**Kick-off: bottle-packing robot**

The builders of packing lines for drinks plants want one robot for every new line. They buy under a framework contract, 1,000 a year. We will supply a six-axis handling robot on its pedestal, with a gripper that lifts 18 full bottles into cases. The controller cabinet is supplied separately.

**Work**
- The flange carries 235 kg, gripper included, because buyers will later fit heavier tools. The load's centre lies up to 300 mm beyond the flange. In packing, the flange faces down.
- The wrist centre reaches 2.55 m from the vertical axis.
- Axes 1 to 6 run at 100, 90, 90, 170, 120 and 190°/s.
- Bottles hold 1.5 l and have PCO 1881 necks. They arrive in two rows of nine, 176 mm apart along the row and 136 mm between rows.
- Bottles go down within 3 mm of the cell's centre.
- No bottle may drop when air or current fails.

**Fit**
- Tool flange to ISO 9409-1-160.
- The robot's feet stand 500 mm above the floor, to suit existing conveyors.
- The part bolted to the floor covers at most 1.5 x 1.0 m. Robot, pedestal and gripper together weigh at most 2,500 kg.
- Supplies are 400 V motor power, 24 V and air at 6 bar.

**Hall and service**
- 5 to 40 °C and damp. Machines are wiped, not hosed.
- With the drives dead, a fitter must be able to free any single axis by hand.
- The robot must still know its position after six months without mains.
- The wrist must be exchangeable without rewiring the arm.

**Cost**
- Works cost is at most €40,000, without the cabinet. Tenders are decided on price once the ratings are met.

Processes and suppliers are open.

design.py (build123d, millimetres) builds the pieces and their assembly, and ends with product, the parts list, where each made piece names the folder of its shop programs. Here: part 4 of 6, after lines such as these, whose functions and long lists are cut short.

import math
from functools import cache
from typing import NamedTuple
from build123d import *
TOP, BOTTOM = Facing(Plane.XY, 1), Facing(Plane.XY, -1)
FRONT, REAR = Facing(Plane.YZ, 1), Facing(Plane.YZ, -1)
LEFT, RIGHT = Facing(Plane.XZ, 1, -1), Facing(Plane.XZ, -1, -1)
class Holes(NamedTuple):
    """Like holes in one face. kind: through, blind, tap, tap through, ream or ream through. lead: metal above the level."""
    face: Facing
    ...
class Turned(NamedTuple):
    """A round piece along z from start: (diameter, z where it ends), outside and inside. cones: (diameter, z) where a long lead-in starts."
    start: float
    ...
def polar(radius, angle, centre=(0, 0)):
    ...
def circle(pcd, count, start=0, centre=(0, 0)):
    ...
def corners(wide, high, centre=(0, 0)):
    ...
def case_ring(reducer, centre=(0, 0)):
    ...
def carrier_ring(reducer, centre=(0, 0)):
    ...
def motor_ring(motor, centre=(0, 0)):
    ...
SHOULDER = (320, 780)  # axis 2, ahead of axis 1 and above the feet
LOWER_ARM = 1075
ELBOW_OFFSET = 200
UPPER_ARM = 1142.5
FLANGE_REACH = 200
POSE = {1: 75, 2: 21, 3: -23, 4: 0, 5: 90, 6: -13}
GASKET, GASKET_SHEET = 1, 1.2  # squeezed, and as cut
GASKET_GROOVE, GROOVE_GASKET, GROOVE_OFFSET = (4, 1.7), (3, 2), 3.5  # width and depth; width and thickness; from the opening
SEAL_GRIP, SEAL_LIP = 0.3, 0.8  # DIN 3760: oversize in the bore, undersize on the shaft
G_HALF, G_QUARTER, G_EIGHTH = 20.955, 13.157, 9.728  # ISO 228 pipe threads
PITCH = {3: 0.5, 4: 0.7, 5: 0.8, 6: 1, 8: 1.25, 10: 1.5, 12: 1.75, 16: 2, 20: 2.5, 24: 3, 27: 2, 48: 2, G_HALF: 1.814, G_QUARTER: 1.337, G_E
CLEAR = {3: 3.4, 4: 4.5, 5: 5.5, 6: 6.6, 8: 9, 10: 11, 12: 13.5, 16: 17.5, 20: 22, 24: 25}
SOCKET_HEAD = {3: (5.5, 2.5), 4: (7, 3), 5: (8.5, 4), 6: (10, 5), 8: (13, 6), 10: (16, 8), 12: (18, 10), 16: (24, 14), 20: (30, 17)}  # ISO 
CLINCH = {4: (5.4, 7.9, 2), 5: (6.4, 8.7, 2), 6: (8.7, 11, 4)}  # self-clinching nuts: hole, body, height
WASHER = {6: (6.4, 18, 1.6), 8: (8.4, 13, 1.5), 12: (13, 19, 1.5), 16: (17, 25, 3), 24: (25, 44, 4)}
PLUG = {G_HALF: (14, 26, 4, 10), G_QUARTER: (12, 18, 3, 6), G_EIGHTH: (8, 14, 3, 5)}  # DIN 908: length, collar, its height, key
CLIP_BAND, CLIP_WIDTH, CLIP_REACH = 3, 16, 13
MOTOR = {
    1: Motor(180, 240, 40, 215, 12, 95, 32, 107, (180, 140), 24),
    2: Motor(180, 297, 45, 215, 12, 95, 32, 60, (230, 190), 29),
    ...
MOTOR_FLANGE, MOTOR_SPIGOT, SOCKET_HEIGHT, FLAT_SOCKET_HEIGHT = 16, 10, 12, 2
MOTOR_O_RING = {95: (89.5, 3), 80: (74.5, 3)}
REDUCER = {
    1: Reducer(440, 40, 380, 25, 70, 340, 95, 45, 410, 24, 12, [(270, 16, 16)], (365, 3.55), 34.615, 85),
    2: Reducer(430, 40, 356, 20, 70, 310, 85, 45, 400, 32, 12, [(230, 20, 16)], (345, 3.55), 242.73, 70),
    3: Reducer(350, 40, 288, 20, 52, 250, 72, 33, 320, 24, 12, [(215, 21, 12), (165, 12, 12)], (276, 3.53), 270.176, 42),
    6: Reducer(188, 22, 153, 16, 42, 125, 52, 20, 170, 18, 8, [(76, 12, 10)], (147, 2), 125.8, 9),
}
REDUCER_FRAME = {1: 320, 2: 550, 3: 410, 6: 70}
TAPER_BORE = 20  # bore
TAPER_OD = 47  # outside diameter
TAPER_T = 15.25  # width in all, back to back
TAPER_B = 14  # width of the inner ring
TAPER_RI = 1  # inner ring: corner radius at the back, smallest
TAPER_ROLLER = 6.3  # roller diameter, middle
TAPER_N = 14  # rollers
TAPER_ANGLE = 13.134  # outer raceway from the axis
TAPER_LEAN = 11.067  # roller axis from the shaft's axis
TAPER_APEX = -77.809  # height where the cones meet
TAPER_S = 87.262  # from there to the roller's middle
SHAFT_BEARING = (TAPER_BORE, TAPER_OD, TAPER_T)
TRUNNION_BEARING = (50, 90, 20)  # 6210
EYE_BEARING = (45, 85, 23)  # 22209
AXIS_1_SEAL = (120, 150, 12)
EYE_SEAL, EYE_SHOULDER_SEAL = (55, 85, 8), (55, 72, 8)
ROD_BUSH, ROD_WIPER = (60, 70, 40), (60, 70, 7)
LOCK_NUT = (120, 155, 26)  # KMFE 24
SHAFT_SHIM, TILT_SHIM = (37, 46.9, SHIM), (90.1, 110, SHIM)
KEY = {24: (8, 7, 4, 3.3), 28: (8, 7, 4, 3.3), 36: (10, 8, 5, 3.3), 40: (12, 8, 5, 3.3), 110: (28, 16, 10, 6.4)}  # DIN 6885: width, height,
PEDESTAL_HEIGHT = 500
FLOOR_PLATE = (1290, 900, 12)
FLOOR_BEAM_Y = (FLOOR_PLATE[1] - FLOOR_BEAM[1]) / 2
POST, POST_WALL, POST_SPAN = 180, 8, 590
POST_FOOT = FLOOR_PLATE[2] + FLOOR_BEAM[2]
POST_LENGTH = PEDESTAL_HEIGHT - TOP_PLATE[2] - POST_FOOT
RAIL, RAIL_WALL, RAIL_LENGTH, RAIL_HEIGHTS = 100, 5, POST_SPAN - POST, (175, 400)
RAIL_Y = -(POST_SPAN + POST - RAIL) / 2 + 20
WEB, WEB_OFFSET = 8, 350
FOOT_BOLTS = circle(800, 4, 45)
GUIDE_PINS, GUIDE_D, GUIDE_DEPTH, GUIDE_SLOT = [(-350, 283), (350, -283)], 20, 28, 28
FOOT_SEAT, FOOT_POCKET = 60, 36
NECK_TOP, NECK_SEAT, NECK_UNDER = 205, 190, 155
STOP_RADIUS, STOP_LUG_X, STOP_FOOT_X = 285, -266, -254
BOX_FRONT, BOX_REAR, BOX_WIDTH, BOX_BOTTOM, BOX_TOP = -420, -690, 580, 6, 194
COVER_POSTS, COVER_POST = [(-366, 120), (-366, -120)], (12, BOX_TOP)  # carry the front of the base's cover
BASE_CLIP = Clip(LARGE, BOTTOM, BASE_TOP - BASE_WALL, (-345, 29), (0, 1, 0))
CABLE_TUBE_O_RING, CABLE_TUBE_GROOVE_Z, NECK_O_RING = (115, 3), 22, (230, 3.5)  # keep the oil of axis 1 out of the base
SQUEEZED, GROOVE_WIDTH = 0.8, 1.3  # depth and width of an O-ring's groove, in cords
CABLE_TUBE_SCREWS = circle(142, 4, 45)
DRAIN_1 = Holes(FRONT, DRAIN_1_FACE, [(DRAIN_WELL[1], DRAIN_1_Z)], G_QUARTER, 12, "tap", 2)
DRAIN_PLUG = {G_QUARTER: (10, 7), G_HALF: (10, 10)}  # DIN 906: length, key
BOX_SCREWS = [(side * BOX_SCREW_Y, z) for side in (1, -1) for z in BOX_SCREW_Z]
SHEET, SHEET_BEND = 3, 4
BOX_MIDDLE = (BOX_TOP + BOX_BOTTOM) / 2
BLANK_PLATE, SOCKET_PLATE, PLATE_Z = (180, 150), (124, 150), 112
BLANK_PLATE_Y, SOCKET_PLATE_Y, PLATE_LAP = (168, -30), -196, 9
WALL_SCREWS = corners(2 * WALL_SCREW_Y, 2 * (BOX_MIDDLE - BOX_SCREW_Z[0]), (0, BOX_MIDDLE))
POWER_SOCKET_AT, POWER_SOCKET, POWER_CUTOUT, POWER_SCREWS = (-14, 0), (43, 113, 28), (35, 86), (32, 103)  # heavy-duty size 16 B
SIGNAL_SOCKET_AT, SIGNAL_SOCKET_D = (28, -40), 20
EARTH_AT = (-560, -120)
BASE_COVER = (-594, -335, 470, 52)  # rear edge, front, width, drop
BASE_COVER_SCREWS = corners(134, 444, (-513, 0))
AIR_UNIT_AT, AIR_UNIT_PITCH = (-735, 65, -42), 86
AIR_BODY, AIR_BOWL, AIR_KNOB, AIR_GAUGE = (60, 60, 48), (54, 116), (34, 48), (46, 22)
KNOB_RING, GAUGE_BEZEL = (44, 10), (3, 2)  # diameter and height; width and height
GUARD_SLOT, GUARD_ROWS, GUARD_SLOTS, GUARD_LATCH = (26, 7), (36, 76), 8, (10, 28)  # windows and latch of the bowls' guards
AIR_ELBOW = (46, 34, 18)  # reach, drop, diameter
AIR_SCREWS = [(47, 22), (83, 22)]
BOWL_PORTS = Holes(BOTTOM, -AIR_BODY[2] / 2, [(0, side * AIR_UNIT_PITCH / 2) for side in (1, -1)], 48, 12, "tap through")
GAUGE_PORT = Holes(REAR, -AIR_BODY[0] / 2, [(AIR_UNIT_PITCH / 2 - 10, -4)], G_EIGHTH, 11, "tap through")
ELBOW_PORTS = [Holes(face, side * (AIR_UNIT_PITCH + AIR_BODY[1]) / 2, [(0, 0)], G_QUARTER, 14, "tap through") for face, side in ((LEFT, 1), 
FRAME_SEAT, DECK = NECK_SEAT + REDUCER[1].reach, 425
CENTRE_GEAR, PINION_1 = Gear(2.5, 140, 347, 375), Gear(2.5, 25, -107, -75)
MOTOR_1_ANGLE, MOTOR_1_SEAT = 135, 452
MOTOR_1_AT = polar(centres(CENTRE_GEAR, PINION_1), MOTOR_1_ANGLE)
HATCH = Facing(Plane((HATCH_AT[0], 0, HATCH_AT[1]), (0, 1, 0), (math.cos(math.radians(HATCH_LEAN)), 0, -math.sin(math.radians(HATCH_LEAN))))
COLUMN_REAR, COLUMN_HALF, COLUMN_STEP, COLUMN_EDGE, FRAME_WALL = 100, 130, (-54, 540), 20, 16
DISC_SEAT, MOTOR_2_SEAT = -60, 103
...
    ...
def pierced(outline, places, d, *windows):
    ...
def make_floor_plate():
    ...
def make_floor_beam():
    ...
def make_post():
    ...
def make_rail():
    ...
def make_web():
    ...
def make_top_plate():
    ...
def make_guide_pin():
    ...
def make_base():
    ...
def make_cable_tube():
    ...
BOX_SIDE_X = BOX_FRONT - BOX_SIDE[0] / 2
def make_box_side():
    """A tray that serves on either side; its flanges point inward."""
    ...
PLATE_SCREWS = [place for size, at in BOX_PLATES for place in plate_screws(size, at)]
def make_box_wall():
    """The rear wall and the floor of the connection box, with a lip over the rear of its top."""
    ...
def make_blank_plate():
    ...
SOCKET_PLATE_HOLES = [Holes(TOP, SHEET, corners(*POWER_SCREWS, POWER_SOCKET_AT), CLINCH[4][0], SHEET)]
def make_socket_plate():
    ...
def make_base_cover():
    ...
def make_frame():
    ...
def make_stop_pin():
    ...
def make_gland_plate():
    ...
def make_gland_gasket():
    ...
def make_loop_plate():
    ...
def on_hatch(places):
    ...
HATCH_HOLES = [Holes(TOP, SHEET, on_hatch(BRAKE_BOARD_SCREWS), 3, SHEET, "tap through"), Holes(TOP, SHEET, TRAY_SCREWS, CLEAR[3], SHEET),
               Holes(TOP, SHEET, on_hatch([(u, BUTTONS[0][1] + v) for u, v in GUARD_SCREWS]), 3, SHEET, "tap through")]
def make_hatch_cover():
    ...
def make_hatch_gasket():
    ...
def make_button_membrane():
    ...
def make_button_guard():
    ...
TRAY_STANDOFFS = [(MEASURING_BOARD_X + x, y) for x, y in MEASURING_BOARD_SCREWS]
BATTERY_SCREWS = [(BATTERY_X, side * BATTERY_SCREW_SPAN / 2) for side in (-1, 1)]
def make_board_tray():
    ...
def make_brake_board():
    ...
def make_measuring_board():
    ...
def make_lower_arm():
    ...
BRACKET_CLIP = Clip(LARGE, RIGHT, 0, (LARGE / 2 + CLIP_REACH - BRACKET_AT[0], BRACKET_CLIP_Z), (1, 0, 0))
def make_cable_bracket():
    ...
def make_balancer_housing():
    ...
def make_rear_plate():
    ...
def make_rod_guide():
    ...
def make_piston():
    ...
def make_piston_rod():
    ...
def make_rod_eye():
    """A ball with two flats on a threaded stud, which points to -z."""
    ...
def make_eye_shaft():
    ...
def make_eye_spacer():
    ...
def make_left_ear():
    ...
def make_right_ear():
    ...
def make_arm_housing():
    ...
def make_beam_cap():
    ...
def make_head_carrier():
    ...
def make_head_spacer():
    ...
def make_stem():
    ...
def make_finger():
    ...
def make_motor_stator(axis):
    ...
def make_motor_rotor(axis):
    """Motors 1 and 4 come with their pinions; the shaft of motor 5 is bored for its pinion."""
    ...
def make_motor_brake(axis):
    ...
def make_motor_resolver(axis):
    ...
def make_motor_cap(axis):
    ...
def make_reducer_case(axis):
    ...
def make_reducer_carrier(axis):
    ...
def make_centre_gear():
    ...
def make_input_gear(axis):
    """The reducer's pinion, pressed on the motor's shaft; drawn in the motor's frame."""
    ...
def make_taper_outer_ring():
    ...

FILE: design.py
def make_taper_inner_ring():
    half = math.radians(TAPER_ANGLE - TAPER_LEAN)  # the roller's own taper
    slope = math.tan(math.radians(TAPER_LEAN) - half)
    long = 0.68 * TAPER_B
    low, high = TAPER_T - 0.87 * TAPER_B, TAPER_T - 0.19 * TAPER_B  # the raceway lies between two ribs
    r_low, r_high = (low - TAPER_APEX) * slope + 0.05, (high - TAPER_APEX) * slope + 0.05
    cage = (TAPER_BORE + TAPER_OD) / 4 + 0.2 * TAPER_ROLLER
    flare = 0.41 * TAPER_B * math.tan(math.radians(TAPER_LEAN))
    with BuildPart() as ring:
        with Locations((0, 0, (low + high) / 2)):
            Cone(cage - flare, cage + flare, 0.82 * TAPER_B)
            Cone(cage - flare - 0.12 * TAPER_ROLLER, cage + flare - 0.12 * TAPER_ROLLER, 0.82 * TAPER_B, mode=Mode.SUBTRACT)
        with Locations(*[Rot(0, 0, 360 * k / TAPER_N) * Pos(0, 0, TAPER_APEX) * Rot(0, TAPER_LEAN, 0) * Pos(0, 0, TAPER_S) for k in range(TAPER_N)]):
            Cone((TAPER_S - long / 2) * math.tan(half), (TAPER_S + long / 2) * math.tan(half), long)
        with BuildSketch(Plane.XZ):
            Polygon((TAPER_BORE / 2, TAPER_T - TAPER_B), (r_low + 0.12 * TAPER_ROLLER, TAPER_T - TAPER_B), (r_low + 0.12 * TAPER_ROLLER, low), (r_low, low), (r_high, high),
                    (r_high + 0.35 * TAPER_ROLLER, high), (r_high + 0.35 * TAPER_ROLLER, TAPER_T), (TAPER_BORE / 2, TAPER_T), align=None)
        revolve(axis=Axis.Z)
        fillet(ring.edges().filter_by(GeomType.CIRCLE).group_by(Axis.Z)[-1].sort_by(SortBy.RADIUS)[0], TAPER_RI)
    return ring.part


def taper_raceway(size):
    bore, outside, width = size
    return (bore + 0.62 * (outside - bore)) / 2, (bore + 0.84 * (outside - bore)) / 2, 0.79 * width


@cache
def make_bearing_cup(size):
    """The outer ring of a taper roller bearing, its back on z = 0."""
    small, large, width = taper_raceway(size)
    outside = size[1] / 2
    return spun([(small, 0), (outside - 1, 0), (outside, 1), (outside, width), (large, width)])


@cache
def make_bearing_cone(size):
    """The inner ring with its rollers, its back at the bearing's width."""
    small, large, width = taper_raceway(size)
    bore, back, front, roller = size[0] / 2, size[2], 0.1 * width, (size[1] - size[0]) / 11
    slope = math.atan2(large - small, width)
    inward = roller / math.cos(slope) + 0.03
    low, high = small - 2 * inward + 0.4, large - 2 * inward + 0.4
    with BuildPart() as cone:
        add(spun([(bore, 0.5), (low, 0.5), (high, width), (high + roller, width + 1), (high + roller, back), (bore + 1, back), (bore, back - 1)]))
        with PolarLocations(small - inward, int(2.4 * small / roller)), Locations(Rot(0, math.degrees(slope), 0) * Pos(0, 0, front)):
            Cylinder(roller, width - 1.5 * front, align=UP)
    return cone.part


@cache
def make_bearing_ring(size, inner):
    """One ring of a ball or spherical roller bearing; the inner one carries the rolling set in the outer one's groove."""
    bore, outside, width = size
    middle, rise, play = (bore + outside) / 4, (outside - bore) / 8, -0.02 if inner else 0.02
    seat, lead = (bore / 2, 1) if inner else (outside / 2, -1)
    track = [(middle + 25 * play, 0), (middle + 25 * play, 0.2 * width), (middle + rise + play, 0.35 * width), (middle + rise + play, 0.65 * width),
             (middle + 25 * play, 0.8 * width), (middle + 25 * play, width)]
    return spun([*track, (seat + lead, width), (seat, width - 1), (seat, 1), (seat + lead, 0)])


@cache
def make_shaft_seal(size):
    bore, outside, width = (size[0] - SEAL_LIP) / 2, (size[1] + SEAL_GRIP) / 2, size[2]
    return spun([(bore + 1, 0), (outside, 0), (outside, width), (outside - 1.5, width), (outside - 1.5, 2), (bore + 2.5, 2), (bore + 2.5, width - 1), (bore, width - 1), (bore, width - 3)])


@cache
def make_o_ring(size):
    with BuildPart() as ring:
        Torus((size[0] + size[1]) / 2, size[1] / 2)
    return ring.part


def make_reducer_o_ring(axis):
    """As it lies in its groove."""
    unit = REDUCER[axis]
    cord = unit.o_ring[1]
    return make_o_ring((unit.pilot - 2 * SQUEEZED * cord - 0.3, cord))


def make_friction_disc():
    d, thick = FRICTION_DISC
    with BuildPart() as disc:
        Cylinder(d / 2, thick, align=UP)
        cut_holes([Holes(TOP, thick, TILT_WHEEL_SCREWS, CLEAR[12], thick), Holes(TOP, thick, TILT_WHEEL_DOWEL, CLEAR[10], thick)])
    return disc.part


def make_lock_nut():
    with BuildPart() as nut:
        add(turned(Turned(0, [(LOCK_NUT[1] - 16, 3), (LOCK_NUT[1], LOCK_NUT[2])], [(LOCK_NUT[0], LOCK_NUT[2])], 1)))
        with PolarLocations(LOCK_NUT[1] / 2, 4):
            Box(10, 12, LOCK_NUT[2], align=UP, mode=Mode.SUBTRACT)
    return nut.part


def make_key(name):
    gear, bore, length = WHEELS[name]
    width, height, depth, _ = KEY[bore]
    with BuildPart() as key:
        with BuildSketch(Plane.YZ.offset(bore / 2 - depth)), Locations((0, (gear.start + gear.end) / 2)):
            SlotOverall(length, width, rotation=90)
        extrude(amount=height)
    return key.part


def hexagon(across, start, end):
    with BuildPart() as prism:
        with BuildSketch(Plane.XY.offset(start)):
            RegularPolygon(across / 2, 6, major_radius=False)
        extrude(amount=end - start)
    return prism.part


@cache
def make_screw(d, length, washer=False):
    """ISO 4762. With a captive washer, z = 0 is the washer's underside."""
    head, key = SOCKET_HEAD[d]
    lift = WASHER[d][2] if washer else 0
    with BuildPart() as screw:
        with Locations((0, 0, lift)):
            Cylinder(head / 2, d, align=UP)
            chamfer(screw.edges().group_by(Axis.Z)[-1], d / 10)
            Cylinder(d / 2, length, align=DOWN)
            chamfer(screw.edges().group_by(Axis.Z)[0], min(0.6, d / 10))
        if washer:
            Cylinder(WASHER[d][1] / 2, lift, align=UP)
        add(hexagon(key, lift + 0.45 * d, lift + d), mode=Mode.SUBTRACT)
    return screw.part


def make_foot_bolt():
    """ISO 4017 M24 x 100."""
    with BuildPart() as bolt:
        add(hexagon(36, 0, 15))
        add(spun([(0, 0), (18, 0), (22, 3), (22, 12), (18, 15), (0, 15)]), mode=Mode.INTERSECT)
        Cylinder(12, 100, align=DOWN)
    return bolt.part


def make_set_screw():
    """ISO 4028 M8, with a dog point."""
    length, dog, dog_length = STOP_SCREW
    with BuildPart() as screw:
        add(turned(Turned(-length, [(dog, dog_length - length), (8, 0)], [], 0.6)))
        add(hexagon(4, -4, 0), mode=Mode.SUBTRACT)
    return screw.part


@cache
def make_dowel(d, length):
    return turned(Turned(0, [(d, length)], [], d / 10))


@cache
def make_plug(d):
    length, collar, height, key = PLUG[d]
    with BuildPart() as plug:
        add(turned(Turned(-length, [(d, 0), (collar, height)])))
        add(hexagon(key, height - 0.7 * key, height), mode=Mode.SUBTRACT)
    return plug.part


def make_drain_plug(d):
    """DIN 906, which seals in its taper thread."""
    length, key = DRAIN_PLUG[d]
    with BuildPart() as plug:
        add(turned(Turned(-length, [(d, 0)])))
        add(hexagon(key, -length / 2, 0), mode=Mode.SUBTRACT)
    return plug.part


@cache
def make_standoff(height):
    with BuildPart() as standoff:
        add(hexagon(5.5, 0, height))
        Cylinder(1.5, 3, align=DOWN)
        with Locations((0, 0, height)):
            Cylinder(1.5, 6, align=DOWN, mode=Mode.SUBTRACT)
    return standoff.part


@cache
def make_clip(d):
    """A rubber-lined P-clip; its screw stands on the origin, and the bundle runs along y."""
    reach, height = d / 2 + CLIP_REACH, d / 2 + CLIP_BAND
    with BuildPart() as clip:
        with BuildSketch(Plane.XZ):
            with Locations((-reach, 0)):
                Rectangle(reach + 7, CLIP_BAND, align=(Align.MIN, Align.MIN))
            with Locations((-reach, height)):
                Circle(height)
                Circle(d / 2, mode=Mode.SUBTRACT)
        extrude(amount=CLIP_WIDTH / 2, both=True)
        Hole(CLEAR[6] / 2)
    return clip.part


def screw_way(post):
    end = post.outer[-1][1]
    return [Holes(TOP, end, [(0, 0)], CLEAR[DAMPER_SCREW[0]], end - post.start)]


def make_damper_post():
    return turned_piece(DAMPER_POST, screw_way(DAMPER_POST))


def make_elbow_damper_post():
    return turned_piece(ELBOW_DAMPER_POST, screw_way(ELBOW_DAMPER_POST))


def make_wrist_damper():
    """A polyurethane block, bonded to a steel plate."""
    (*plate, thick), (*block, high) = WRIST_DAMPER_PLATE, WRIST_DAMPER
    with BuildPart() as damper:
        add(slab(patch((0, 0), *plate, 4), TOP, 0, thick))
        add(slab(patch((0, 0), *block, 4), TOP, thick, thick + high))
        cut_holes([Holes(TOP, thick, circle(WRIST_DAMPER_PITCH, 2, 90), CLEAR[8], thick)])
    return damper.part


def make_clinch_nut(d):
    shank, body, height = CLINCH[d]
    return spun([(d / 2, -0.9), (shank / 2, -0.9), (shank / 2, 0), (body / 2, 0), (body / 2, height), (d / 2, height)])


def make_grommet():
    bore, groove, outside = (d / 2 for d in GROMMET)
    return spun([(bore, -3), (outside, -3), (outside, 0), (groove, 0), (groove, SHEET), (outside, SHEET), (outside, SHEET + 3), (bore, SHEET + 3)])


SPACER_HOLES = [Holes(face, level, [(0, 0)], 6, TUBE_CLIP_SPACER[1], "tap") for face, level in ((BOTTOM, 0), (TOP, TUBE_CLIP_SPACER[2]))]


def make_clip_spacer():
    with BuildPart() as spacer:
        add(hexagon(TUBE_CLIP_SPACER[0], 0, TUBE_CLIP_SPACER[2]))
        cut_holes(SPACER_HOLES)
    return spacer.part


def make_spring(name, length):
    """Each end is closed over its dead coils, and ground flat. The inner spring is wound left-handed."""
    (outside, wire, coils, _), hand = SPRING[name], -1 if name == "inner" else 1
    pitch, turns = (length - wire) / coils, [k / 12 - DEAD_COILS for k in range(round(12 * (coils + 2 * DEAD_COILS)) + 1)]
    with BuildPart() as spring:
        with BuildLine():
            coil = Spline([(*polar((outside - wire) / 2, hand * 360 * turn), wire * (turn + 0.5) + (pitch - wire) * min(max(turn, 0), coils)) for turn in turns])
        with BuildSketch(Plane(coil @ 0, z_dir=coil % 0)):
            Circle(wire / 2)
        sweep()
        Box(2 * outside, 2 * outside, length, align=UP, mode=Mode.INTERSECT)
    return spring.part


def make_button():
    size, height, cap, reach = BUTTON
    with BuildPart() as button:
        Box(size, size, height, align=UP)
        Cylinder(cap / 2, reach, align=UP)
    return button.part


def make_battery():
    with BuildPart() as battery:
        Box(*BATTERY, align=UP)
        fillet(battery.edges().filter_by(Axis.Y).group_by(Axis.Z)[-1], 6)
        Box(12, BATTERY_SCREW_SPAN + 10, 3, align=UP)
        with GridLocations(0, BATTERY_SCREW_SPAN, 1, 2):
            Hole(CLEAR[3] / 2)
    return battery.part

def make_power_socket():
    """A bulkhead housing with its insert, which passes through the plate."""
    wide, high, deep = POWER_SOCKET
    with BuildPart() as socket:
        extrude(pierced(patch((0, 0), wide, high, 4), corners(*POWER_SCREWS), CLEAR[4]), 4)
        extrude(patch((0, 0), wide, high - 20, 5), deep)
        extrude(patch((0, 0), POWER_CUTOUT[0] - 1, POWER_CUTOUT[1] - 1, 3), -12)
    return socket.part


POWER_HOOD_DEPTH, POWER_GLAND = 56, (34, 16)


def make_power_hood():
    wide, high, _ = POWER_SOCKET
    with BuildPart() as hood:
        extrude(patch((0, 0), wide, high - 20, 5), POWER_HOOD_DEPTH)
        fillet(hood.edges().group_by(Axis.Z)[-1], 4)
        with Locations((0, 0, 10)), GridLocations(0, 44, 1, 2):  # the locking levers
            Box(wide + 20, 12, 16)
        with Locations(RIGHT.seat(10 - high / 2, (0, POWER_HOOD_DEPTH / 2 + 4))):
            add(hexagon(POWER_GLAND[0], 0, POWER_GLAND[1]))
    return hood.part


def make_signal_socket():
    with BuildPart() as socket:
        add(turned(Turned(-16, [(SIGNAL_SOCKET_D, 0), (23, 20)])))
        add(hexagon(26, 0, 5))
    return socket.part


def make_socket_nut():
    with BuildPart() as nut:
        add(hexagon(24, 0, 4))
        Hole(SIGNAL_SOCKET_D / 2)
    return nut.part


def make_air_unit():
    """The bodies of the filter regulator and the lubricator, on their bracket."""
    wall, rise = BOX_REAR - AIR_UNIT_AT[0], AIR_SCREWS[0][1] - AIR_UNIT_AT[2]
    with BuildPart() as unit:
        with GridLocations(0, AIR_UNIT_PITCH, 1, 2):
            Box(*AIR_BODY)
        fillet(unit.edges(), 5)
        Box(36, AIR_UNIT_PITCH, 36)
        with Locations((0, AIR_UNIT_PITCH / 2, AIR_BODY[2] / 2)):
            Cone(AIR_KNOB[0] / 2, AIR_KNOB[0] / 2 - 2, AIR_KNOB[1], align=UP)
            Cylinder(KNOB_RING[0] / 2, KNOB_RING[1], align=UP)
        with Locations((0, -AIR_UNIT_PITCH / 2, AIR_BODY[2] / 2)):
            Cone(10, 8, 32, align=UP)
        Box(wall, 20, 30, align=(Align.MIN, Align.CENTER, Align.CENTER))
        with Locations((wall, 0, 0)):
            Box(4, 54, rise + 10, align=(Align.MAX, Align.CENTER, Align.MIN))
        cut_holes([Holes(FRONT, wall, [(y - AIR_UNIT_AT[1], rise) for y, _ in AIR_SCREWS], CLEAR[6], 4), BOWL_PORTS, GAUGE_PORT, *ELBOW_PORTS])
    return unit.part


def make_air_bowl():
    with BuildPart() as bowl:
        Cylinder(AIR_BOWL[0] / 2, AIR_BOWL[1], align=UP)
        fillet(bowl.edges().group_by(Axis.Z)[-1], 16)
        Cylinder(AIR_BOWL[0] / 2 + 1.5, 14, align=UP)
        with BuildSketch(FRONT.sketch(AIR_BOWL[0] / 2 - 2)), Locations(*[(0, z) for z in GUARD_ROWS]):
            SlotOverall(*GUARD_SLOT, rotation=90)
        windows = extrude(amount=3, mode=Mode.PRIVATE)
        with PolarLocations(0, GUARD_SLOTS, 180 / GUARD_SLOTS):
            add(windows, mode=Mode.SUBTRACT)
        add(slab(patch((0, GUARD_LATCH[1]), *GUARD_LATCH, 3), REAR, 2 - AIR_BOWL[0] / 2, -3 - AIR_BOWL[0] / 2))
        Cylinder(6, AIR_BOWL[1] + 10, align=UP)
        Cylinder(BOWL_PORTS.d / 2, BOWL_PORTS.depth - 1, align=DOWN)
    return bowl.part


def make_air_gauge():
    (d, height), (bezel, proud) = AIR_GAUGE, GAUGE_BEZEL
    return turned(Turned(1 - GAUGE_PORT.depth, [(GAUGE_PORT.d, 0), (14, 6), (d, 6 + height)], [(0, 6 + height - proud), (d - 2 * bezel, 6 + height)], 1))


def make_air_elbow():
    reach, drop, d = AIR_ELBOW
    with BuildPart() as elbow:
        add(turned(Turned(1 - ELBOW_PORTS[0].depth, [(G_QUARTER, 0), (d, 8), (d - 4, reach)])))
        with Locations(FRONT.seat(0, (0, reach))):
            add(turned(Turned(-d / 2 - 2, [(d, drop)], [], 2)))
    return elbow.part


GRIPPER_HOLES = Holes(TOP, 0, [(side * STEM_SPAN / 2, 0) for side in (-1, 1)], 6, 14, "tap through")
JAW_HOLE = Holes(FRONT, JAW[0] / 2, [(0, FINGER_SCREW_Z)], 5, JAW[0], "tap through")


def make_gripper_body():
    (wide, deep, high), (barrel, length) = GRIPPER_BODY, GRIPPER_CYLINDER
    with BuildPart() as body:
        Box(wide, deep, high, align=DOWN)
        chamfer(body.edges().filter_by(Axis.Z), 3)
        with Locations((0, 0, JAW_PIVOT[1] + 12)):
            Box(wide, JAW[1] + 0.1, 30, align=DOWN, mode=Mode.SUBTRACT)
        with Locations(*seats(LEFT, 0, [(side * JAW_PIVOT[0], JAW_PIVOT[1]) for side in (-1, 1)])):
            Cylinder(JAW_PIN / 2, deep + 2)
        for face, side in ((LEFT, 1), (RIGHT, -1)):
            add(slab(patch(*GRIPPER_WINDOW, 3), face, side * deep / 2, side * (deep / 2 - 5)), mode=Mode.SUBTRACT)
        with Locations(LEFT.seat(0, (0, GRIPPER_PIN[1]))):
            Cylinder(GRIPPER_PIN[0] / 2, deep + 2)
        add(turned(Turned(0, [(barrel, 30), (barrel - 2, length - 14), (barrel, length)], [], 1)))
        with Locations(LEFT.seat(0, (0, GRIPPER_PORT[1]))):
            Cylinder(FITTING[0] / 2, GRIPPER_PORT[0], align=UP)
        cut_holes([GRIPPER_HOLES])
    return body.part


def make_gripper_jaw():
    thick, wide, long = JAW
    with BuildPart() as jaw:
        with BuildSketch(Plane.XZ):
            Rectangle(thick, long, align=(Align.CENTER, Align.MAX))
            Circle(thick / 2 + 2)
            Circle(JAW_PIN / 2 + 0.03, mode=Mode.SUBTRACT)
        extrude(amount=wide / 2, both=True)
        cut_holes([JAW_HOLE])
    return jaw.part


def make_hose_fitting(d):
    height = FITTING[1]
    with BuildPart() as fitting:
        add(turned(Turned(-3.5, [(5, 0), (d - 1, height - 2), (d, height)], [(2.5, height)], 0.3)))
        add(hexagon(d, 0, 5))
        Hole(1.25)
    return fitting.part


def make_valve():
    wide, long, high = VALVE
    with BuildPart() as valve:
        Box(wide, long - 36, high, align=UP)
        with Locations((0, 18 - long / 2, 2)):  # the coil with its socket
            Box(24, 36, high, align=(Align.CENTER, Align.MAX, Align.MIN))
        fillet(valve.edges().filter_by(Axis.Y), 2)
        cut_holes([Holes(TOP, high, [(x - VALVE_AT[0], y - VALVE_AT[1]) for x, y in VALVE_SCREWS], CLEAR[4], high)])
    return valve.part


# ================================================================ the product's words
ORANGE, BLACK, GREY, BEIGE = "#e46e3c paint", "#161616 paint", "#b4b8c0 paint", "#b6b4a8 paint"
IRON, S235, DC01, CRMO, GEAR_STEEL = "ductile iron", "mild steel S235", "steel DC01", "alloy steel 42CrMo4", "case-hardening steel 16MnCr5"
A356, AL6061, AL6063, NBR, SPONGE, POM = "aluminium A356", "aluminium 6061-T6", "aluminium 6063-T6", "rubber NBR", "foam", "acetal (POM)"
POWER_CONNECTOR = "heavy-duty connector 16 B, bulkhead housing and latched hood, 32 poles, 500 V 16 A"
AIR_UNIT = "air preparation unit G1/4: filter regulator and lubricator, 10 bar"
GRIPPER = "pneumatic cylinder, bore 32, with angular gripper jaws, closed by its spring of 280 to 330 N and opened by air at 6 bar"
MOTOR_RATING = {1: "4.5 kW 21 Nm", 2: "5.5 kW 32 Nm", 3: "4.5 kW 23 Nm", 4: "3 kW 12 Nm", 5: "3 kW 12 Nm", 6: "1.8 kW 7 Nm"}
MOTOR_PARTS = ("stator", "rotor", "brake", "resolver", "cap")
RATIO_1 = CENTRE_GEAR.teeth / PINION_1.teeth


def meshed(first, second, turn, angle):
    """How far the second gear is turned to mesh with the first, which is turned so; angle: from the first's centre to the second's."""
    return angle + 180 + 180 / second.teeth + (angle - turn) * first.teeth / second.teeth


def train_turns(stages, turn, angles):
    turns = []
    for (wheel, pinion), angle in zip(stages, angles):
        turns.append(meshed(wheel, pinion, turns[-1] if turns else turn, angle))
    return turns


def balancer_stance(lean):
    """Distance from the trunnions to the eye, and the balancer's slope, when axis 2 stands at lean."""
    x, z = polar(math.hypot(*EYE_AT), math.degrees(math.atan2(EYE_AT[1], EYE_AT[0])) - lean, SHOULDER)
    return math.dist((x, z), BALANCER_PIVOT), math.degrees(math.atan2(z - BALANCER_PIVOT[1], x - BALANCER_PIVOT[0]))


SPRING_LENGTH = SPRING_SEAT - (balancer_stance(POSE[2])[0] - EYE_NECK[1] - ROD_LENGTH + PISTON.outer[0][1])


def both_sides(y):
    return [LEFT.seat(y), RIGHT.seat(-y)]


def clip_seat(clip):
    return clip.face.seat(clip.level, clip.at, clip.way)


def spot(link, x=0, y=0, z=0):
    return [round(v, 4) for v in (link * Pos(x, y, z)).position]


def way(link, x=0, y=0, z=0):
    return [round(v, 7) for v in (link * Pos(x, y, z)).position - link.position]


def thread(d, pitch, start, end, male=True):
    return [{"male": male, "d": d, "pitch": pitch, "from": [0, 0, start], "to": [0, 0, end]}]


def tapped(patterns):
    return [{"male": False, "d": holes.d, "pitch": PITCH[holes.d], "from": list(mouth), "to": list(mouth - holes.face.normal * holes.depth)}
            for holes in patterns if holes.kind.startswith("tap") for mouth in (holes.face.point(holes.level, at) for at in holes.at)]


def screwed_into(port):
    return thread(port.d, PITCH[port.d], 0, 1 - port.depth)


def made(material, finish, holes=(), outside=()):
    threads = [*tapped(holes), *outside]
    return {"material": material, "finish": finish} | ({"threads": threads} if threads else {})


def bought(name, grams, finish="ground steel", material="steel C45", threads=()):
    return {"bought": name, "grams": round(grams, 1), "finish": finish, "material": material} | ({"threads": threads} if threads else {})


def screw(d, length, finish="blackened steel", washer=False):
    if washer:
        return bought(f"socket cap screw M{d}x{length} 12.9 with captive washer", make_screw(d, length, True).volume * 0.00785, finish, CRMO,
                      thread(d, PITCH[d], 0, WASHER[d][2] - length))
    return {"bought": f"ISO4762 M{d}x{length}", "finish": finish}


def oil_screw(d, length, washer=False):
    """For a hole that runs through into an oil room."""
    name = f"socket cap screw M{d}x{length} 12.9 with sealing and locking coat DIN267-27" + " and captive bonded seal" * washer
    return bought(name, make_screw(d, length, washer).volume * 0.00785, "blackened steel", CRMO, thread(d, PITCH[d], 0, (WASHER[d][2] if washer else 0) - length))


def locked_screw(d, length):
    """For a short grip that takes blows."""
    return bought(f"socket cap screw M{d}x{length} 12.9 with thread lock DIN267-27", make_screw(d, length).volume * 0.00785, "blackened steel", CRMO,
                  thread(d, PITCH[d], 0, -length))


def plug(d, size, finish="zinc steel"):
    return bought(f"screw plug DIN908 {size} with sealing ring", make_plug(d).volume * 0.00785, finish, S235, thread(d, PITCH[d], 0, -PLUG[d][0]))


def drain_plug(d, size):
    return bought(f"taper screw plug DIN906 {size} with sealing coat", make_drain_plug(d).volume * 0.00785, "zinc steel", S235, thread(d, PITCH[d], 0, -DRAIN_PLUG[d][0]))


def bearing(name, size, grams):
    return bought("{}, {} x {} x {}".format(name, *size), grams, material="bearing steel 100Cr6")


def seal(size):
    return bought("rotary shaft seal {} x {} x {}".format(*size), make_shaft_seal(size).volume * 0.002, "black rubber", NBR)


def o_ring(size):
    return bought("O-ring {} x {}".format(*size), make_o_ring(size).volume * 0.0012, "black rubber", NBR)


def key(name):
    _, bore, length = WHEELS[name]
    return bought(f"parallel key DIN6885 A {KEY[bore][0]} x {KEY[bore][1]} x {length}", KEY[bore][0] * KEY[bore][1] * length * 0.007)


def standoff(height):
    return bought(f"hexagon standoff M3x{height}, male and female", height / 5, "brass", "brass C360", thread(3, 0.5, 0, -3) + thread(3, 0.5, height, height - 6, False))


def p_clip(d):
    return bought(f"P-clip {d} mm, rubber-lined steel, M6", d, "blackened steel", DC01)


def balancer_spring(name):
    outside, wire, coils, free = SPRING[name]
    grams = (coils + 2 * DEAD_COILS) * math.pi * (outside - wire) * math.pi * wire ** 2 / 4 * 0.00785
    return bought(f"compression spring {wire} x {outside} x {free}, {coils} active coils, 51CrV4 hot-coiled to DIN 2096, preset and shot-peened, ends closed and ground",
                  grams, "blackened steel", "spring steel")


def servo(axis, share, finish="ground steel", material="steel C45"):
    return bought(f"AC servo motor for axis {axis}, 400 V {MOTOR_RATING[axis]}, with resolver and 24 V spring brake", 1000 * MOTOR[axis].kg * share, finish, material)


def reducer(axis, share, finish="ground steel", threads=()):
    unit = REDUCER[axis]
    return bought(f"cycloidal reducer with main bearings, frame size {REDUCER_FRAME[axis]}, ratio {unit.ratio}", 1000 * unit.kg * share, finish, CRMO, threads)


if __name__ == "__main__":
    ground, squeezed = Pos(0, 0, 0), Pos(0, 0, (GASKET - GASKET_SHEET) / 2)
    in_groove = Pos(0, 0, -(GASKET_GROOVE[1] + GROOVE_GASKET[1]) / 2)
    base = Pos(0, 0, PEDESTAL_HEIGHT) * Rot(0, 0, 90)
    frame = base * Rot(0, 0, POSE[1])
    lower = frame * Pos(SHOULDER[0], 0, SHOULDER[1]) * Rot(0, POSE[2], 0)
    upper = lower * Pos(0, 0, LOWER_ARM) * Rot(0, POSE[3], 0)
    tube = upper * Pos(0, 0, ELBOW_OFFSET) * Rot(POSE[4], 0, 0)
    wrist = tube * Pos(UPPER_ARM, 0, 0)
    tilt = wrist * Rot(0, POSE[5], 0)
    disc = tilt * Pos(FLANGE_REACH, 0, 0) * Rot(POSE[6], 0, 0) * Rot(0, 90, 0)
    tool = disc * Rot(180, 0, 0)

    panel = base * REAR.seat(BOX_REAR, (SOCKET_PLATE_Y, PLATE_Z), (0, -1, 0))
    air = base * Pos(*AIR_UNIT_AT)
    hatch = frame * HATCH.seat(HATCH_GASKET)
    button_row = hatch * TOP.seat(SHEET, (0, BRAKE_BOARD_V + BUTTONS[0][1]))
    brake_board = hatch * Pos(0, BRAKE_BOARD_V, -BRAKE_BOARD_GAP - BOARD_T)
    tray = frame * Pos(HATCH.point(HATCH_GASKET, (0, TRAY_V)))
    measuring_board = tray * Pos(MEASURING_BOARD_X, 0, TRAY_T + MEASURING_BOARD_GAP)
    span, slope = balancer_stance(POSE[2])
    trunnions = frame * Pos(BALANCER_PIVOT[0], BALANCER_Y, BALANCER_PIVOT[1])
    balancer = trunnions * Rot(0, -slope, 0)
    eye = balancer * Pos(span, 0, 0)
    rod = eye * FRONT.seat(-EYE_NECK[1] - ROD_LENGTH)
    motor = {1: frame * TOP.seat(MOTOR_1_SEAT, MOTOR_1_AT), 2: frame * LEFT.seat(MOTOR_2_SEAT, SHOULDER, (0, 0, -1)),
             3: upper * LEFT.seat(MOTOR_3_SEAT), 4: upper * FRONT.seat(MOTOR_4_SEAT, MOTOR_4_AT, (0, 0, -1)),
             5: wrist * LEFT.seat(-FORK_GAP, MOTOR_5_AT, (-1, 0, 0)), 6: tilt * REAR.seat(MOTOR_6_SEAT)}
    case_seat = {1: frame * BOTTOM.seat(FRAME_SEAT), 2: frame * RIGHT.seat(DISC_SEAT, SHOULDER),
                 3: upper * RIGHT.seat(HOUSING_SEAT), 6: tilt * FRONT.seat(TILT_FACE)}
    carrier_seat = {1: base * BOTTOM.seat(FRAME_SEAT), 2: lower * RIGHT.seat(DISC_SEAT),
                    3: lower * RIGHT.seat(HOUSING_SEAT, ELBOW), 6: disc * TOP.seat(TILT_FACE - FLANGE_REACH)}
    damper_seat, elbow_damper_seat = lower * LEFT.seat(HUB_FACE, (0, DAMPER_2_RADIUS)), upper * RIGHT.seat(HOUSING_SEAT, DAMPER_3_AT)
    brackets = [lower * RIGHT.seat(HUB_WEB, BRACKET_AT), lower * Pos(0, 0, LOWER_ARM) * RIGHT.seat(HEAD_WEB, BRACKET_AT),
                upper * RIGHT.seat(HOUSING_SEAT, HOUSING_BRACKET_AT)]
    stages = {4: [(WHEEL_4C, PINION_4C), (WHEEL_4B, PINION_4B), (WHEEL_4A, PINION_4A)], 5: [(WHEEL_5C, PINION_5C), (WHEEL_5B, PINION_5B), (WHEEL_5A, PINION_5A)]}
    turns_4, turns_5 = train_turns(stages[4], POSE[4], TRAIN_4_ANGLES), train_turns(stages[5], -POSE[5], 3 * [180])
    shaft = {"4A": upper * FRONT.seat(0, SHAFT_4A_AT) * Rot(0, 0, turns_4[1]), "4B": upper * FRONT.seat(0, SHAFT_4B_AT) * Rot(0, 0, turns_4[0]),
             "5A": wrist * RIGHT.seat(0, SHAFT_5A_AT) * Rot(0, 0, turns_5[1]), "5B": wrist * RIGHT.seat(0, SHAFT_5B_AT) * Rot(0, 0, turns_5[0])}
    shaft_bearings = [at * end for at, (low, high) in zip(shaft.values(), 2 * [SHAFT_4_SHOULDERS] + 2 * [SHAFT_5_SHOULDERS])
                      for end in (TOP.seat(low - SHAFT_BEARING[2]), BOTTOM.seat(high + SHAFT_BEARING[2]))]
    guide_ring = upper * REAR.seat(COVER_REAR + 1, TUBE_AXIS, (0, -1, 0))
    lids = [wrist * RIGHT.seat(GEAR_CHEEK), wrist * LEFT.seat(CABLE_CHEEK + GASKET)]
    beam, manifold = tool * Pos(0, 0, ADAPTER.start), tool * Pos(0, 0, BEAM_UNDER)
    heads = [tool * Pos(x, y, GRIPPER_TOP) * Rot(0, 0, 180 if y > 0 else 0) for x, y in HEADS]
    jaws = [tool * Pos(x, y, GRIPPER_TOP) * Rot(0, 0, turn) * Pos(JAW_PIVOT[0], 0, JAW_PIVOT[1]) * Rot(0, -JAW_OPEN, 0) for x, y in HEADS for turn in (0, 180)]
    jaw_names = [f"jaw {k + 1}" for k in range(len(jaws))]
    clips = {d: [] for d in CLIP_NAMES}
    for body, link, clip in (("fixed", base, BASE_CLIP), ("frame", frame, AXIS_1_CLIP), ("frame", frame, LOOP_CLIP), ("lower arm", brackets[0], BRACKET_CLIP),
                             ("lower arm", brackets[1], BRACKET_CLIP), ("upper arm", brackets[2], BRACKET_CLIP), ("upper arm", upper, UNDER_CLIP),
                             ("frame", frame, MOTOR_CLIP), ("upper arm", upper, CASE_CLIP), ("forearm", tube, TUBE_CLIP),
                             ("upper arm", upper, TOP_CLIP), ("forearm", tube, TOOL_CLIP), ("forearm", wrist, WRIST_CLIP),
                             ("hand", tilt, HAND_CLIP), ("flange", beam, BEAM_CLIP)):
        clips[clip.d].append((body, link * clip_seat(clip)))
    screwed_clips = [clip for d in CLIP_NAMES for clip in clips[d]]

    floor_beam = make_floor_beam()
    post = make_post()
    rail = make_rail()
    web = make_web()
    guide_pin = make_guide_pin()
    foot_washer = sleeve(*WASHER[24])
    foot_bolt = make_foot_bolt()
    box_side = make_box_side()
    blank_plate = make_blank_plate()
    air_bowl = make_air_bowl()
    air_elbow = make_air_elbow()
    brake_button = make_button()
    cable_bracket = make_cable_bracket()
    rod_bush = sleeve(ROD_BUSH[0] + 0.06, *ROD_BUSH[1:])
    shaft_cup = make_taper_outer_ring()
    shaft_shim = sleeve(*SHAFT_SHIM)
    shaft_cone = make_taper_inner_ring()
    beam_cap = make_beam_cap()
    hose_fitting = make_hose_fitting(FITTING[0])
    head_spacer = make_head_spacer()
    head_carrier = make_head_carrier()
    stem = make_stem()
    gripper_body = make_gripper_body()
    gripper_jaw = make_gripper_jaw()
    finger = make_finger()

    assembly = Compound(children=[
        # pedestal
        ground * make_floor_plate(),  # Floor plate-1
        *[at * floor_beam for at in seats(TOP, FLOOR_PLATE[2], [(0, -FLOOR_BEAM_Y), (0, FLOOR_BEAM_Y)])],  # Floor beam
        *[at * post for at in seats(TOP, POST_FOOT, corners(POST_SPAN, POST_SPAN))],  # Post
        *[FRONT.seat(-RAIL_LENGTH / 2, (RAIL_Y, z), (0, 0, -1)) * rail for z in RAIL_HEIGHTS],  # Rail
        *[Rot(0, 0, turn) * LEFT.seat(WEB_OFFSET, (0, POST_FOOT + POST_LENGTH / 2)) * web for turn in (-90, 0, 90)],  # Web
        base * make_top_plate(),  # Top plate-1
        *[base * at * guide_pin for at in seats(TOP, 0, GUIDE_PINS)],  # Guide pin
        # base
        base * make_base(),  # Base-1
        base * FRONT.seat(DRAIN_1.level, DRAIN_1.at[0]) * make_drain_plug(DRAIN_1.d),  # Axis 1 drain plug-1
        *[base * at * foot_washer for at in seats(TOP, FOOT_SEAT, FOOT_BOLTS)],  # Foot washer
        *[base * at * foot_bolt for at in seats(TOP, FOOT_SEAT + WASHER[24][2], FOOT_BOLTS)],  # Foot bolt
        base * TOP.seat(NECK_UNDER - 6) * make_cable_tube(),  # Cable tube-1
        base * TOP.seat(NECK_UNDER - 6 + CABLE_TUBE_GROOVE_Z) * make_o_ring(CABLE_TUBE_O_RING),  # Cable tube O-ring-1
        base * TOP.seat(NECK_SEAT - SQUEEZED * NECK_O_RING[1] / 2) * make_o_ring(NECK_O_RING),  # Neck O-ring-1
        *[base * at * make_screw(6, 16) for at in seats(BOTTOM, NECK_UNDER - 6, CABLE_TUBE_SCREWS)],  # Cable tube screw
        *[base * face.seat(side * BOX_WIDTH / 2, (BOX_SIDE_X, BOX_MIDDLE)) * box_side for face, side in ((RIGHT, 1), (LEFT, -1))],  # Box side
        *[base * at * make_clinch_nut(6) for at in seats(FRONT, BOX_REAR + 2 * SHEET, WALL_SCREWS)],  # Side nut
        *[base * at * make_clinch_nut(6) for at in seats(BOTTOM, BOX_TOP - SHEET, BASE_COVER_SCREWS)],  # Cover nut
        *[base * at * make_screw(8, 16) for at in seats(REAR, BOX_FRONT - SHEET, BOX_SCREWS)],  # Box screw
        base * make_box_wall(),  # Box wall-1
        *[base * at * make_clinch_nut(5) for at in seats(FRONT, BOX_REAR + SHEET, PLATE_SCREWS)],  # Plate nut
        *[base * at * make_clinch_nut(6) for at in seats(FRONT, BOX_REAR + SHEET, AIR_SCREWS)],  # Air unit nut
        base * BOTTOM.seat(BOX_BOTTOM - SHEET, EARTH_AT) * make_clinch_nut(6),  # Earth nut-1
        *[base * at * make_screw(6, 12) for at in seats(REAR, BOX_REAR, WALL_SCREWS)],  # Wall screw
        *[base * REAR.seat(BOX_REAR, (y, PLATE_Z)) * blank_plate for y in BLANK_PLATE_Y],  # Blank plate
        panel * make_socket_plate(),  # Socket plate-1
        *[panel * at * make_clinch_nut(4) for at in seats(BOTTOM, 0, SOCKET_PLATE_HOLES[0].at)],  # Connector nut
        *[base * at * make_screw(5, 10) for at in seats(REAR, BOX_REAR - SHEET, PLATE_SCREWS)],  # Plate screw
        panel * TOP.seat(SHEET, POWER_SOCKET_AT) * make_power_socket(),  # Power socket-1
        panel * TOP.seat(SHEET + POWER_SOCKET[2], POWER_SOCKET_AT) * make_power_hood(),  # Power hood-1
        *[panel * at * make_screw(4, 10) for at in seats(TOP, SHEET + 4, SOCKET_PLATE_HOLES[0].at)],  # Socket screw
        panel * TOP.seat(SHEET, SIGNAL_SOCKET_AT) * make_signal_socket(),  # Signal socket-1
        panel * BOTTOM.seat(0, SIGNAL_SOCKET_AT) * make_socket_nut(),  # Socket nut-1
        base * TOP.seat(BOX_BOTTOM, EARTH_AT) * make_screw(6, 10),  # Earth screw-1
        base * Pos(BASE_COVER[1], 0, BOX_TOP + SHEET) * Rot(0, 180, 0) * make_base_cover(),  # Base cover-1
        *[base * at * make_screw(6, 12) for at in seats(TOP, BOX_TOP + SHEET, BASE_COVER_SCREWS)],  # Base cover screw
        *[base * at * make_screw(8, 16, True) for at in seats(TOP, BOX_TOP + SHEET, COVER_POSTS)],  # Cover post screw
        air * make_air_unit(),  # Air unit-1
        *[air * at * air_bowl for at in seats(*BOWL_PORTS[:3])],  # Air bowl
        air * REAR.seat(GAUGE_PORT.level, GAUGE_PORT.at[0]) * make_air_gauge(),  # Air gauge-1
        *[air * port.face.seat(port.level, x_dir=(0, 0, -1)) * air_elbow for port in ELBOW_PORTS],  # Air elbow
        *[base * at * make_screw(6, 12) for at in seats(REAR, BOX_REAR - 4, AIR_SCREWS)],  # Air unit screw
        # axis 1 and the frame
        case_seat[1] * make_reducer_case(1),  # Reducer 1 case-1
        carrier_seat[1] * make_reducer_carrier(1),  # Reducer 1 carrier-1
        case_seat[1] * Pos(0, 0, -REDUCER[1].pilot_length / 2) * make_reducer_o_ring(1),  # Reducer 1 O-ring-1
        *[case_seat[1] * at * make_screw(12, 60, True) for at in seats(TOP, REDUCER[1].flange, case_ring(REDUCER[1]))],  # Reducer 1 case screw
        *[carrier_seat[1] * at * make_screw(16, 60, True) for at in seats(TOP, REDUCER[1].reach + NECK_SEAT - NECK_UNDER, carrier_ring(REDUCER[1]))],  # Reducer 1 carrier screw
        frame * make_centre_gear(),  # Centre gear-1
        frame * make_frame(),  # Frame-1
        frame * BOTTOM.seat(400 + AXIS_1_SEAL[2]) * make_shaft_seal(AXIS_1_SEAL),  # Axis 1 seal-1
        frame * TOP.seat(0, (STOP_RADIUS, 0)) * make_stop_pin(),  # Stop pin-1
        frame * FRONT.seat(STOP_RADIUS + STOP_PIN.outer[0][0] / 2 + STOP_SCREW[0] - STOP_SCREW[2], (0, STOP_SCREW_Z)) * make_set_screw(),  # Stop pin screw-1
        *[frame * plug.face.seat(plug.level, plug.at[0]) * make_plug(G_HALF) for plug in (*FRAME_PLUGS, DATUM_CAP)],  # Frame plug
        frame * FRONT.seat(DRAIN_2.level, DRAIN_2.at[0]) * make_drain_plug(DRAIN_2.d),  # Axis 2 drain plug-1
        motor[1] * make_motor_stator(1),  # Motor 1 stator-1
        frame * TOP.seat(MOTOR_1_SEAT, MOTOR_1_AT) * Rot(0, 0, meshed(CENTRE_GEAR, PINION_1, 0, MOTOR_1_ANGLE)) * make_motor_rotor(1),  # Motor 1 rotor-1
        motor[1] * make_motor_brake(1),  # Motor 1 brake-1
        motor[1] * make_motor_resolver(1),  # Motor 1 resolver-1
        motor[1] * make_motor_cap(1),  # Motor 1 cap-1

        motor[1] * Pos(0, 0, -MOTOR_SPIGOT / 2) * make_o_ring(MOTOR_O_RING[MOTOR[1].pilot]),  # Motor 1 O-ring-1
        *[motor[1] * at * make_screw(12, 35) for at in seats(TOP, MOTOR_FLANGE, motor_ring(MOTOR[1]))],  # Motor 1 screw
        frame * TOP.seat(DECK) * make_loop_plate(),  # Loop plate-1
        *[frame * at * make_screw(8, 20) for at in seats(TOP, DECK + LOOP_PLATE_T, LOOP_PLATE_SCREWS)],  # Loop plate screw
        # electronics
        frame * FRONT.seat(COLUMN_REAR - (GLAND_GASKET + GLAND_GASKET_SHEET) / 2) * make_gland_gasket(),  # Gland gasket-1
        frame * FRONT.seat(GLAND_FACE) * make_gland_plate(),  # Gland plate-1
        *[frame * at * make_screw(5, 12) for at in seats(REAR, GLAND_FACE, GLAND_SCREWS)],  # Gland screw
        frame * FRONT.seat(GLAND_FACE, GLAND_AT) * make_grommet(),  # Grommet-1
        frame * HATCH.seat((HATCH_GASKET - HATCH_GASKET_SHEET) / 2) * make_hatch_gasket(),  # Hatch gasket-1
        hatch * make_hatch_cover(),  # Hatch cover-1
        *[hatch * at * make_screw(6, 12) for at in seats(TOP, SHEET, HATCH_SCREWS)],  # Hatch screw
        button_row * squeezed * make_button_membrane(),  # Button membrane-1
        button_row * TOP.seat(GASKET) * make_button_guard(),  # Button guard-1
        *[hatch * at * make_screw(3, 8) for at in seats(TOP, 2 * SHEET + GASKET, HATCH_HOLES[2].at)],  # Guard screw
        *[hatch * at * make_standoff(BRAKE_BOARD_GAP) for at in seats(BOTTOM, 0, on_hatch(BRAKE_BOARD_SCREWS))],  # Brake board standoff
        brake_board * make_brake_board(),  # Brake board-1
        *[brake_board * at * brake_button for at in seats(TOP, BOARD_T, BUTTONS)],  # Brake button
        *[brake_board * at * make_screw(3, 6) for at in seats(BOTTOM, 0, BRAKE_BOARD_SCREWS)],  # Brake board screw
        tray * make_board_tray(),  # Board tray-1
        *[hatch * at * make_screw(3, 6) for at in seats(TOP, SHEET, TRAY_SCREWS)],  # Tray screw
        *[tray * at * make_standoff(MEASURING_BOARD_GAP) for at in seats(TOP, TRAY_T, TRAY_STANDOFFS)],  # Measuring board standoff
        measuring_board * make_measuring_board(),  # Measuring board-1
        *[measuring_board * at * make_screw(3, 6) for at in seats(TOP, BOARD_T, MEASURING_BOARD_SCREWS)],  # Measuring board screw
        tray * TOP.seat(TRAY_T, (BATTERY_X, 0)) * make_battery(),  # Battery-1
        *[tray * at * make_screw(3, 6) for at in seats(TOP, TRAY_T + 3, BATTERY_SCREWS)],  # Battery screw
        # axis 2 and the lower arm
        case_seat[2] * make_reducer_case(2),  # Reducer 2 case-1
        carrier_seat[2] * make_reducer_carrier(2),  # Reducer 2 carrier-1
        case_seat[2] * Pos(0, 0, -REDUCER[2].pilot_length / 2) * make_reducer_o_ring(2),  # Reducer 2 O-ring-1
        *[case_seat[2] * at * make_screw(12, 60, True) for at in seats(TOP, REDUCER[2].flange, case_ring(REDUCER[2]))],  # Reducer 2 case screw
        *[carrier_seat[2] * at * make_screw(16, 50, True) for at in seats(TOP, REDUCER[2].reach + HUB_SEAT - HUB_WEB, carrier_ring(REDUCER[2]))],  # Reducer 2 carrier screw
        motor[2] * make_motor_stator(2),  # Motor 2 stator-1
        motor[2] * make_motor_rotor(2),  # Motor 2 rotor-1
        motor[2] * make_motor_brake(2),  # Motor 2 brake-1
        motor[2] * make_motor_resolver(2),  # Motor 2 resolver-1
        motor[2] * make_motor_cap(2),  # Motor 2 cap-1
        motor[2] * Pos(0, 0, -MOTOR_SPIGOT / 2) * make_o_ring(MOTOR_O_RING[MOTOR[2].pilot]),  # Motor 2 O-ring-1
        *[motor[2] * at * make_screw(12, 30) for at in seats(TOP, MOTOR_FLANGE, motor_ring(MOTOR[2]))],  # Motor 2 screw
        motor[2] * make_input_gear(2),  # Input gear 2-1
        lower * make_lower_arm(),  # Lower arm-1
        damper_seat * make_damper_post(),  # Damper post-1
        damper_seat * Pos(0, 0, DAMPER_POST.outer[-2][1]) * sleeve(*DAMPER),  # Damper-1
        damper_seat * Pos(0, 0, DAMPER_POST.outer[-1][1]) * sleeve(*DAMPER_WASHER),  # Damper washer-1
        damper_seat * Pos(0, 0, DAMPER_POST.outer[-1][1] + DAMPER_WASHER[2]) * make_screw(*DAMPER_SCREW),  # Damper screw-1
        elbow_damper_seat * make_elbow_damper_post(),  # Elbow damper post-1
        elbow_damper_seat * Pos(0, 0, ELBOW_DAMPER_POST.outer[-2][1]) * sleeve(*ELBOW_DAMPER),  # Elbow damper-1
        elbow_damper_seat * Pos(0, 0, ELBOW_DAMPER_POST.outer[-1][1]) * sleeve(*ELBOW_DAMPER_WASHER),  # Elbow damper washer-1
        elbow_damper_seat * Pos(0, 0, ELBOW_DAMPER_POST.outer[-1][1] + ELBOW_DAMPER_WASHER[2]) * make_screw(*ELBOW_DAMPER_SCREW),  # Elbow damper screw-1
        *[at * cable_bracket for at in brackets],  # Cable bracket
        *[bracket * at * make_screw(6, 16) for bracket in brackets for at in seats(TOP, BRACKET[3], BRACKET_SCREWS)],  # Bracket screw
        # balancer
        trunnions * Pos(0, EAR_INNER, 0) * make_left_ear(),  # Left ear-1
        trunnions * Pos(0, -EAR_INNER, 0) * make_right_ear(),  # Right ear-1
        *[frame * at * make_dowel(12, 30) for at in seats(TOP, EAR_SEAT - 15, [(EAR_DOWEL_X, y) for y in EAR_Y])],  # Ear dowel
        *[frame * at * make_screw(20, 100) for at in seats(BOTTOM, EAR_SCREW_SEATS[0], EAR_SCREWS[:2])],  # Left ear screw
        *[frame * at * make_screw(20, 80) for at in seats(BOTTOM, EAR_SCREW_SEATS[1], EAR_SCREWS[2:])],  # Right ear screw
        *[trunnions * at * make_bearing_ring(TRUNNION_BEARING, False) for at in both_sides(TRUNNION_SHOULDER)],  # Trunnion outer ring
        *[balancer * at * make_bearing_ring(TRUNNION_BEARING, True) for at in both_sides(TRUNNION_SHOULDER)],  # Trunnion inner ring
        balancer * make_balancer_housing(),  # Balancer housing-1
        balancer * FRONT.seat(BARREL_NOSE) * make_rod_guide(),  # Rod guide-1
        *[balancer * FRONT.seat(BARREL_NOSE + z) * rod_bush for z in (ROD_GUIDE.start, ROD_GUIDE.inner[1][1])],  # Rod bush
        balancer * REAR.seat(BARREL_NOSE - 18) * make_shaft_seal(ROD_WIPER),  # Rod wiper-1
        *[balancer * at * make_screw(8, 30) for at in seats(FRONT, BARREL_NOSE + ROD_GUIDE.outer[-1][1], GUIDE_SCREWS)],  # Guide screw
        balancer * REAR.seat(SPRING_SEAT) * make_spring("outer", SPRING_LENGTH),  # Outer spring-1
        balancer * REAR.seat(SPRING_SEAT) * make_spring("inner", SPRING_LENGTH),  # Inner spring-1
        balancer * REAR.seat(BARREL_REAR) * make_rear_plate(),  # Rear plate-1
        *[balancer * at * make_screw(10, 30) for at in seats(REAR, BARREL_REAR - REAR_PLATE[1], REAR_PLATE_SCREWS)],  # Rear plate screw
        balancer * REAR.seat(BARREL_REAR - REAR_PLATE[1]) * make_plug(G_HALF),  # Rear plate plug-1
        rod * make_piston(),  # Piston-1
        *[rod * at * make_screw(12, 40) for at in seats(BOTTOM, PISTON.inner[0][1], PISTON_SCREWS)],  # Piston screw
        rod * make_piston_rod(),  # Piston rod-1
        eye * Rot(0, 90, 0) * make_rod_eye(),  # Rod eye-1
        eye * LEFT.seat(-EYE_BEARING[2] / 2) * make_bearing_ring(EYE_BEARING, False),  # Eye outer ring-1
        eye * LEFT.seat(-EYE_BEARING[2] / 2) * make_bearing_ring(EYE_BEARING, True),  # Eye inner ring-1
        eye * LEFT.seat(EYE_BEARING[2] / 2 + 1) * make_shaft_seal(EYE_SEAL),  # Eye seal-1
        eye * RIGHT.seat(-EYE_BEARING[2] / 2 - 1) * make_shaft_seal(EYE_SHOULDER_SEAL),  # Eye shoulder seal-1
        eye * LEFT.seat(EYE_BEARING[2] / 2) * make_eye_spacer(),  # Eye spacer-1
        lower * LEFT.seat(EYE_EAR_FACE, EYE_AT) * make_eye_shaft(),  # Eye shaft-1
        lower * RIGHT.seat(EYE_EAR_FACE + EYE_SHAFT.inner[0][1], EYE_AT) * make_screw(16, 80),  # Eye screw-1
        # axis 3 and the arm housing
        case_seat[3] * make_reducer_case(3),  # Reducer 3 case-1
        carrier_seat[3] * make_reducer_carrier(3),  # Reducer 3 carrier-1
        case_seat[3] * Pos(0, 0, -REDUCER[3].pilot_length / 2) * make_reducer_o_ring(3),  # Reducer 3 O-ring-1
        *[case_seat[3] * at * make_screw(12, 60, True) for at in seats(TOP, REDUCER[3].flange, case_ring(REDUCER[3]))],  # Reducer 3 case screw
        *[carrier_seat[3] * at * make_screw(12, 50, True) for at in seats(TOP, REDUCER[3].reach + HEAD_SEAT - HEAD_WEB, carrier_ring(REDUCER[3]))],  # Reducer 3 carrier screw
        motor[3] * make_motor_stator(3),  # Motor 3 stator-1
        motor[3] * make_motor_rotor(3),  # Motor 3 rotor-1
        motor[3] * make_motor_brake(3),  # Motor 3 brake-1
        motor[3] * make_motor_resolver(3),  # Motor 3 resolver-1
        motor[3] * make_motor_cap(3),  # Motor 3 cap-1
        motor[3] * Pos(0, 0, -MOTOR_SPIGOT / 2) * make_o_ring(MOTOR_O_RING[MOTOR[3].pilot]),  # Motor 3 O-ring-1
        *[motor[3] * at * make_screw(10, 35) for at in seats(TOP, MOTOR_FLANGE, motor_ring(MOTOR[3]))],  # Motor 3 screw
        motor[3] * make_input_gear(3),  # Input gear 3-1
        upper * make_arm_housing(),  # Arm housing-1
        *[upper * at * make_plug(G_HALF) for at in seats(*HOUSING_PLUGS[:3])],  # Housing plug
        # axis 4
        motor[4] * make_motor_stator(4),  # Motor 4 stator-1
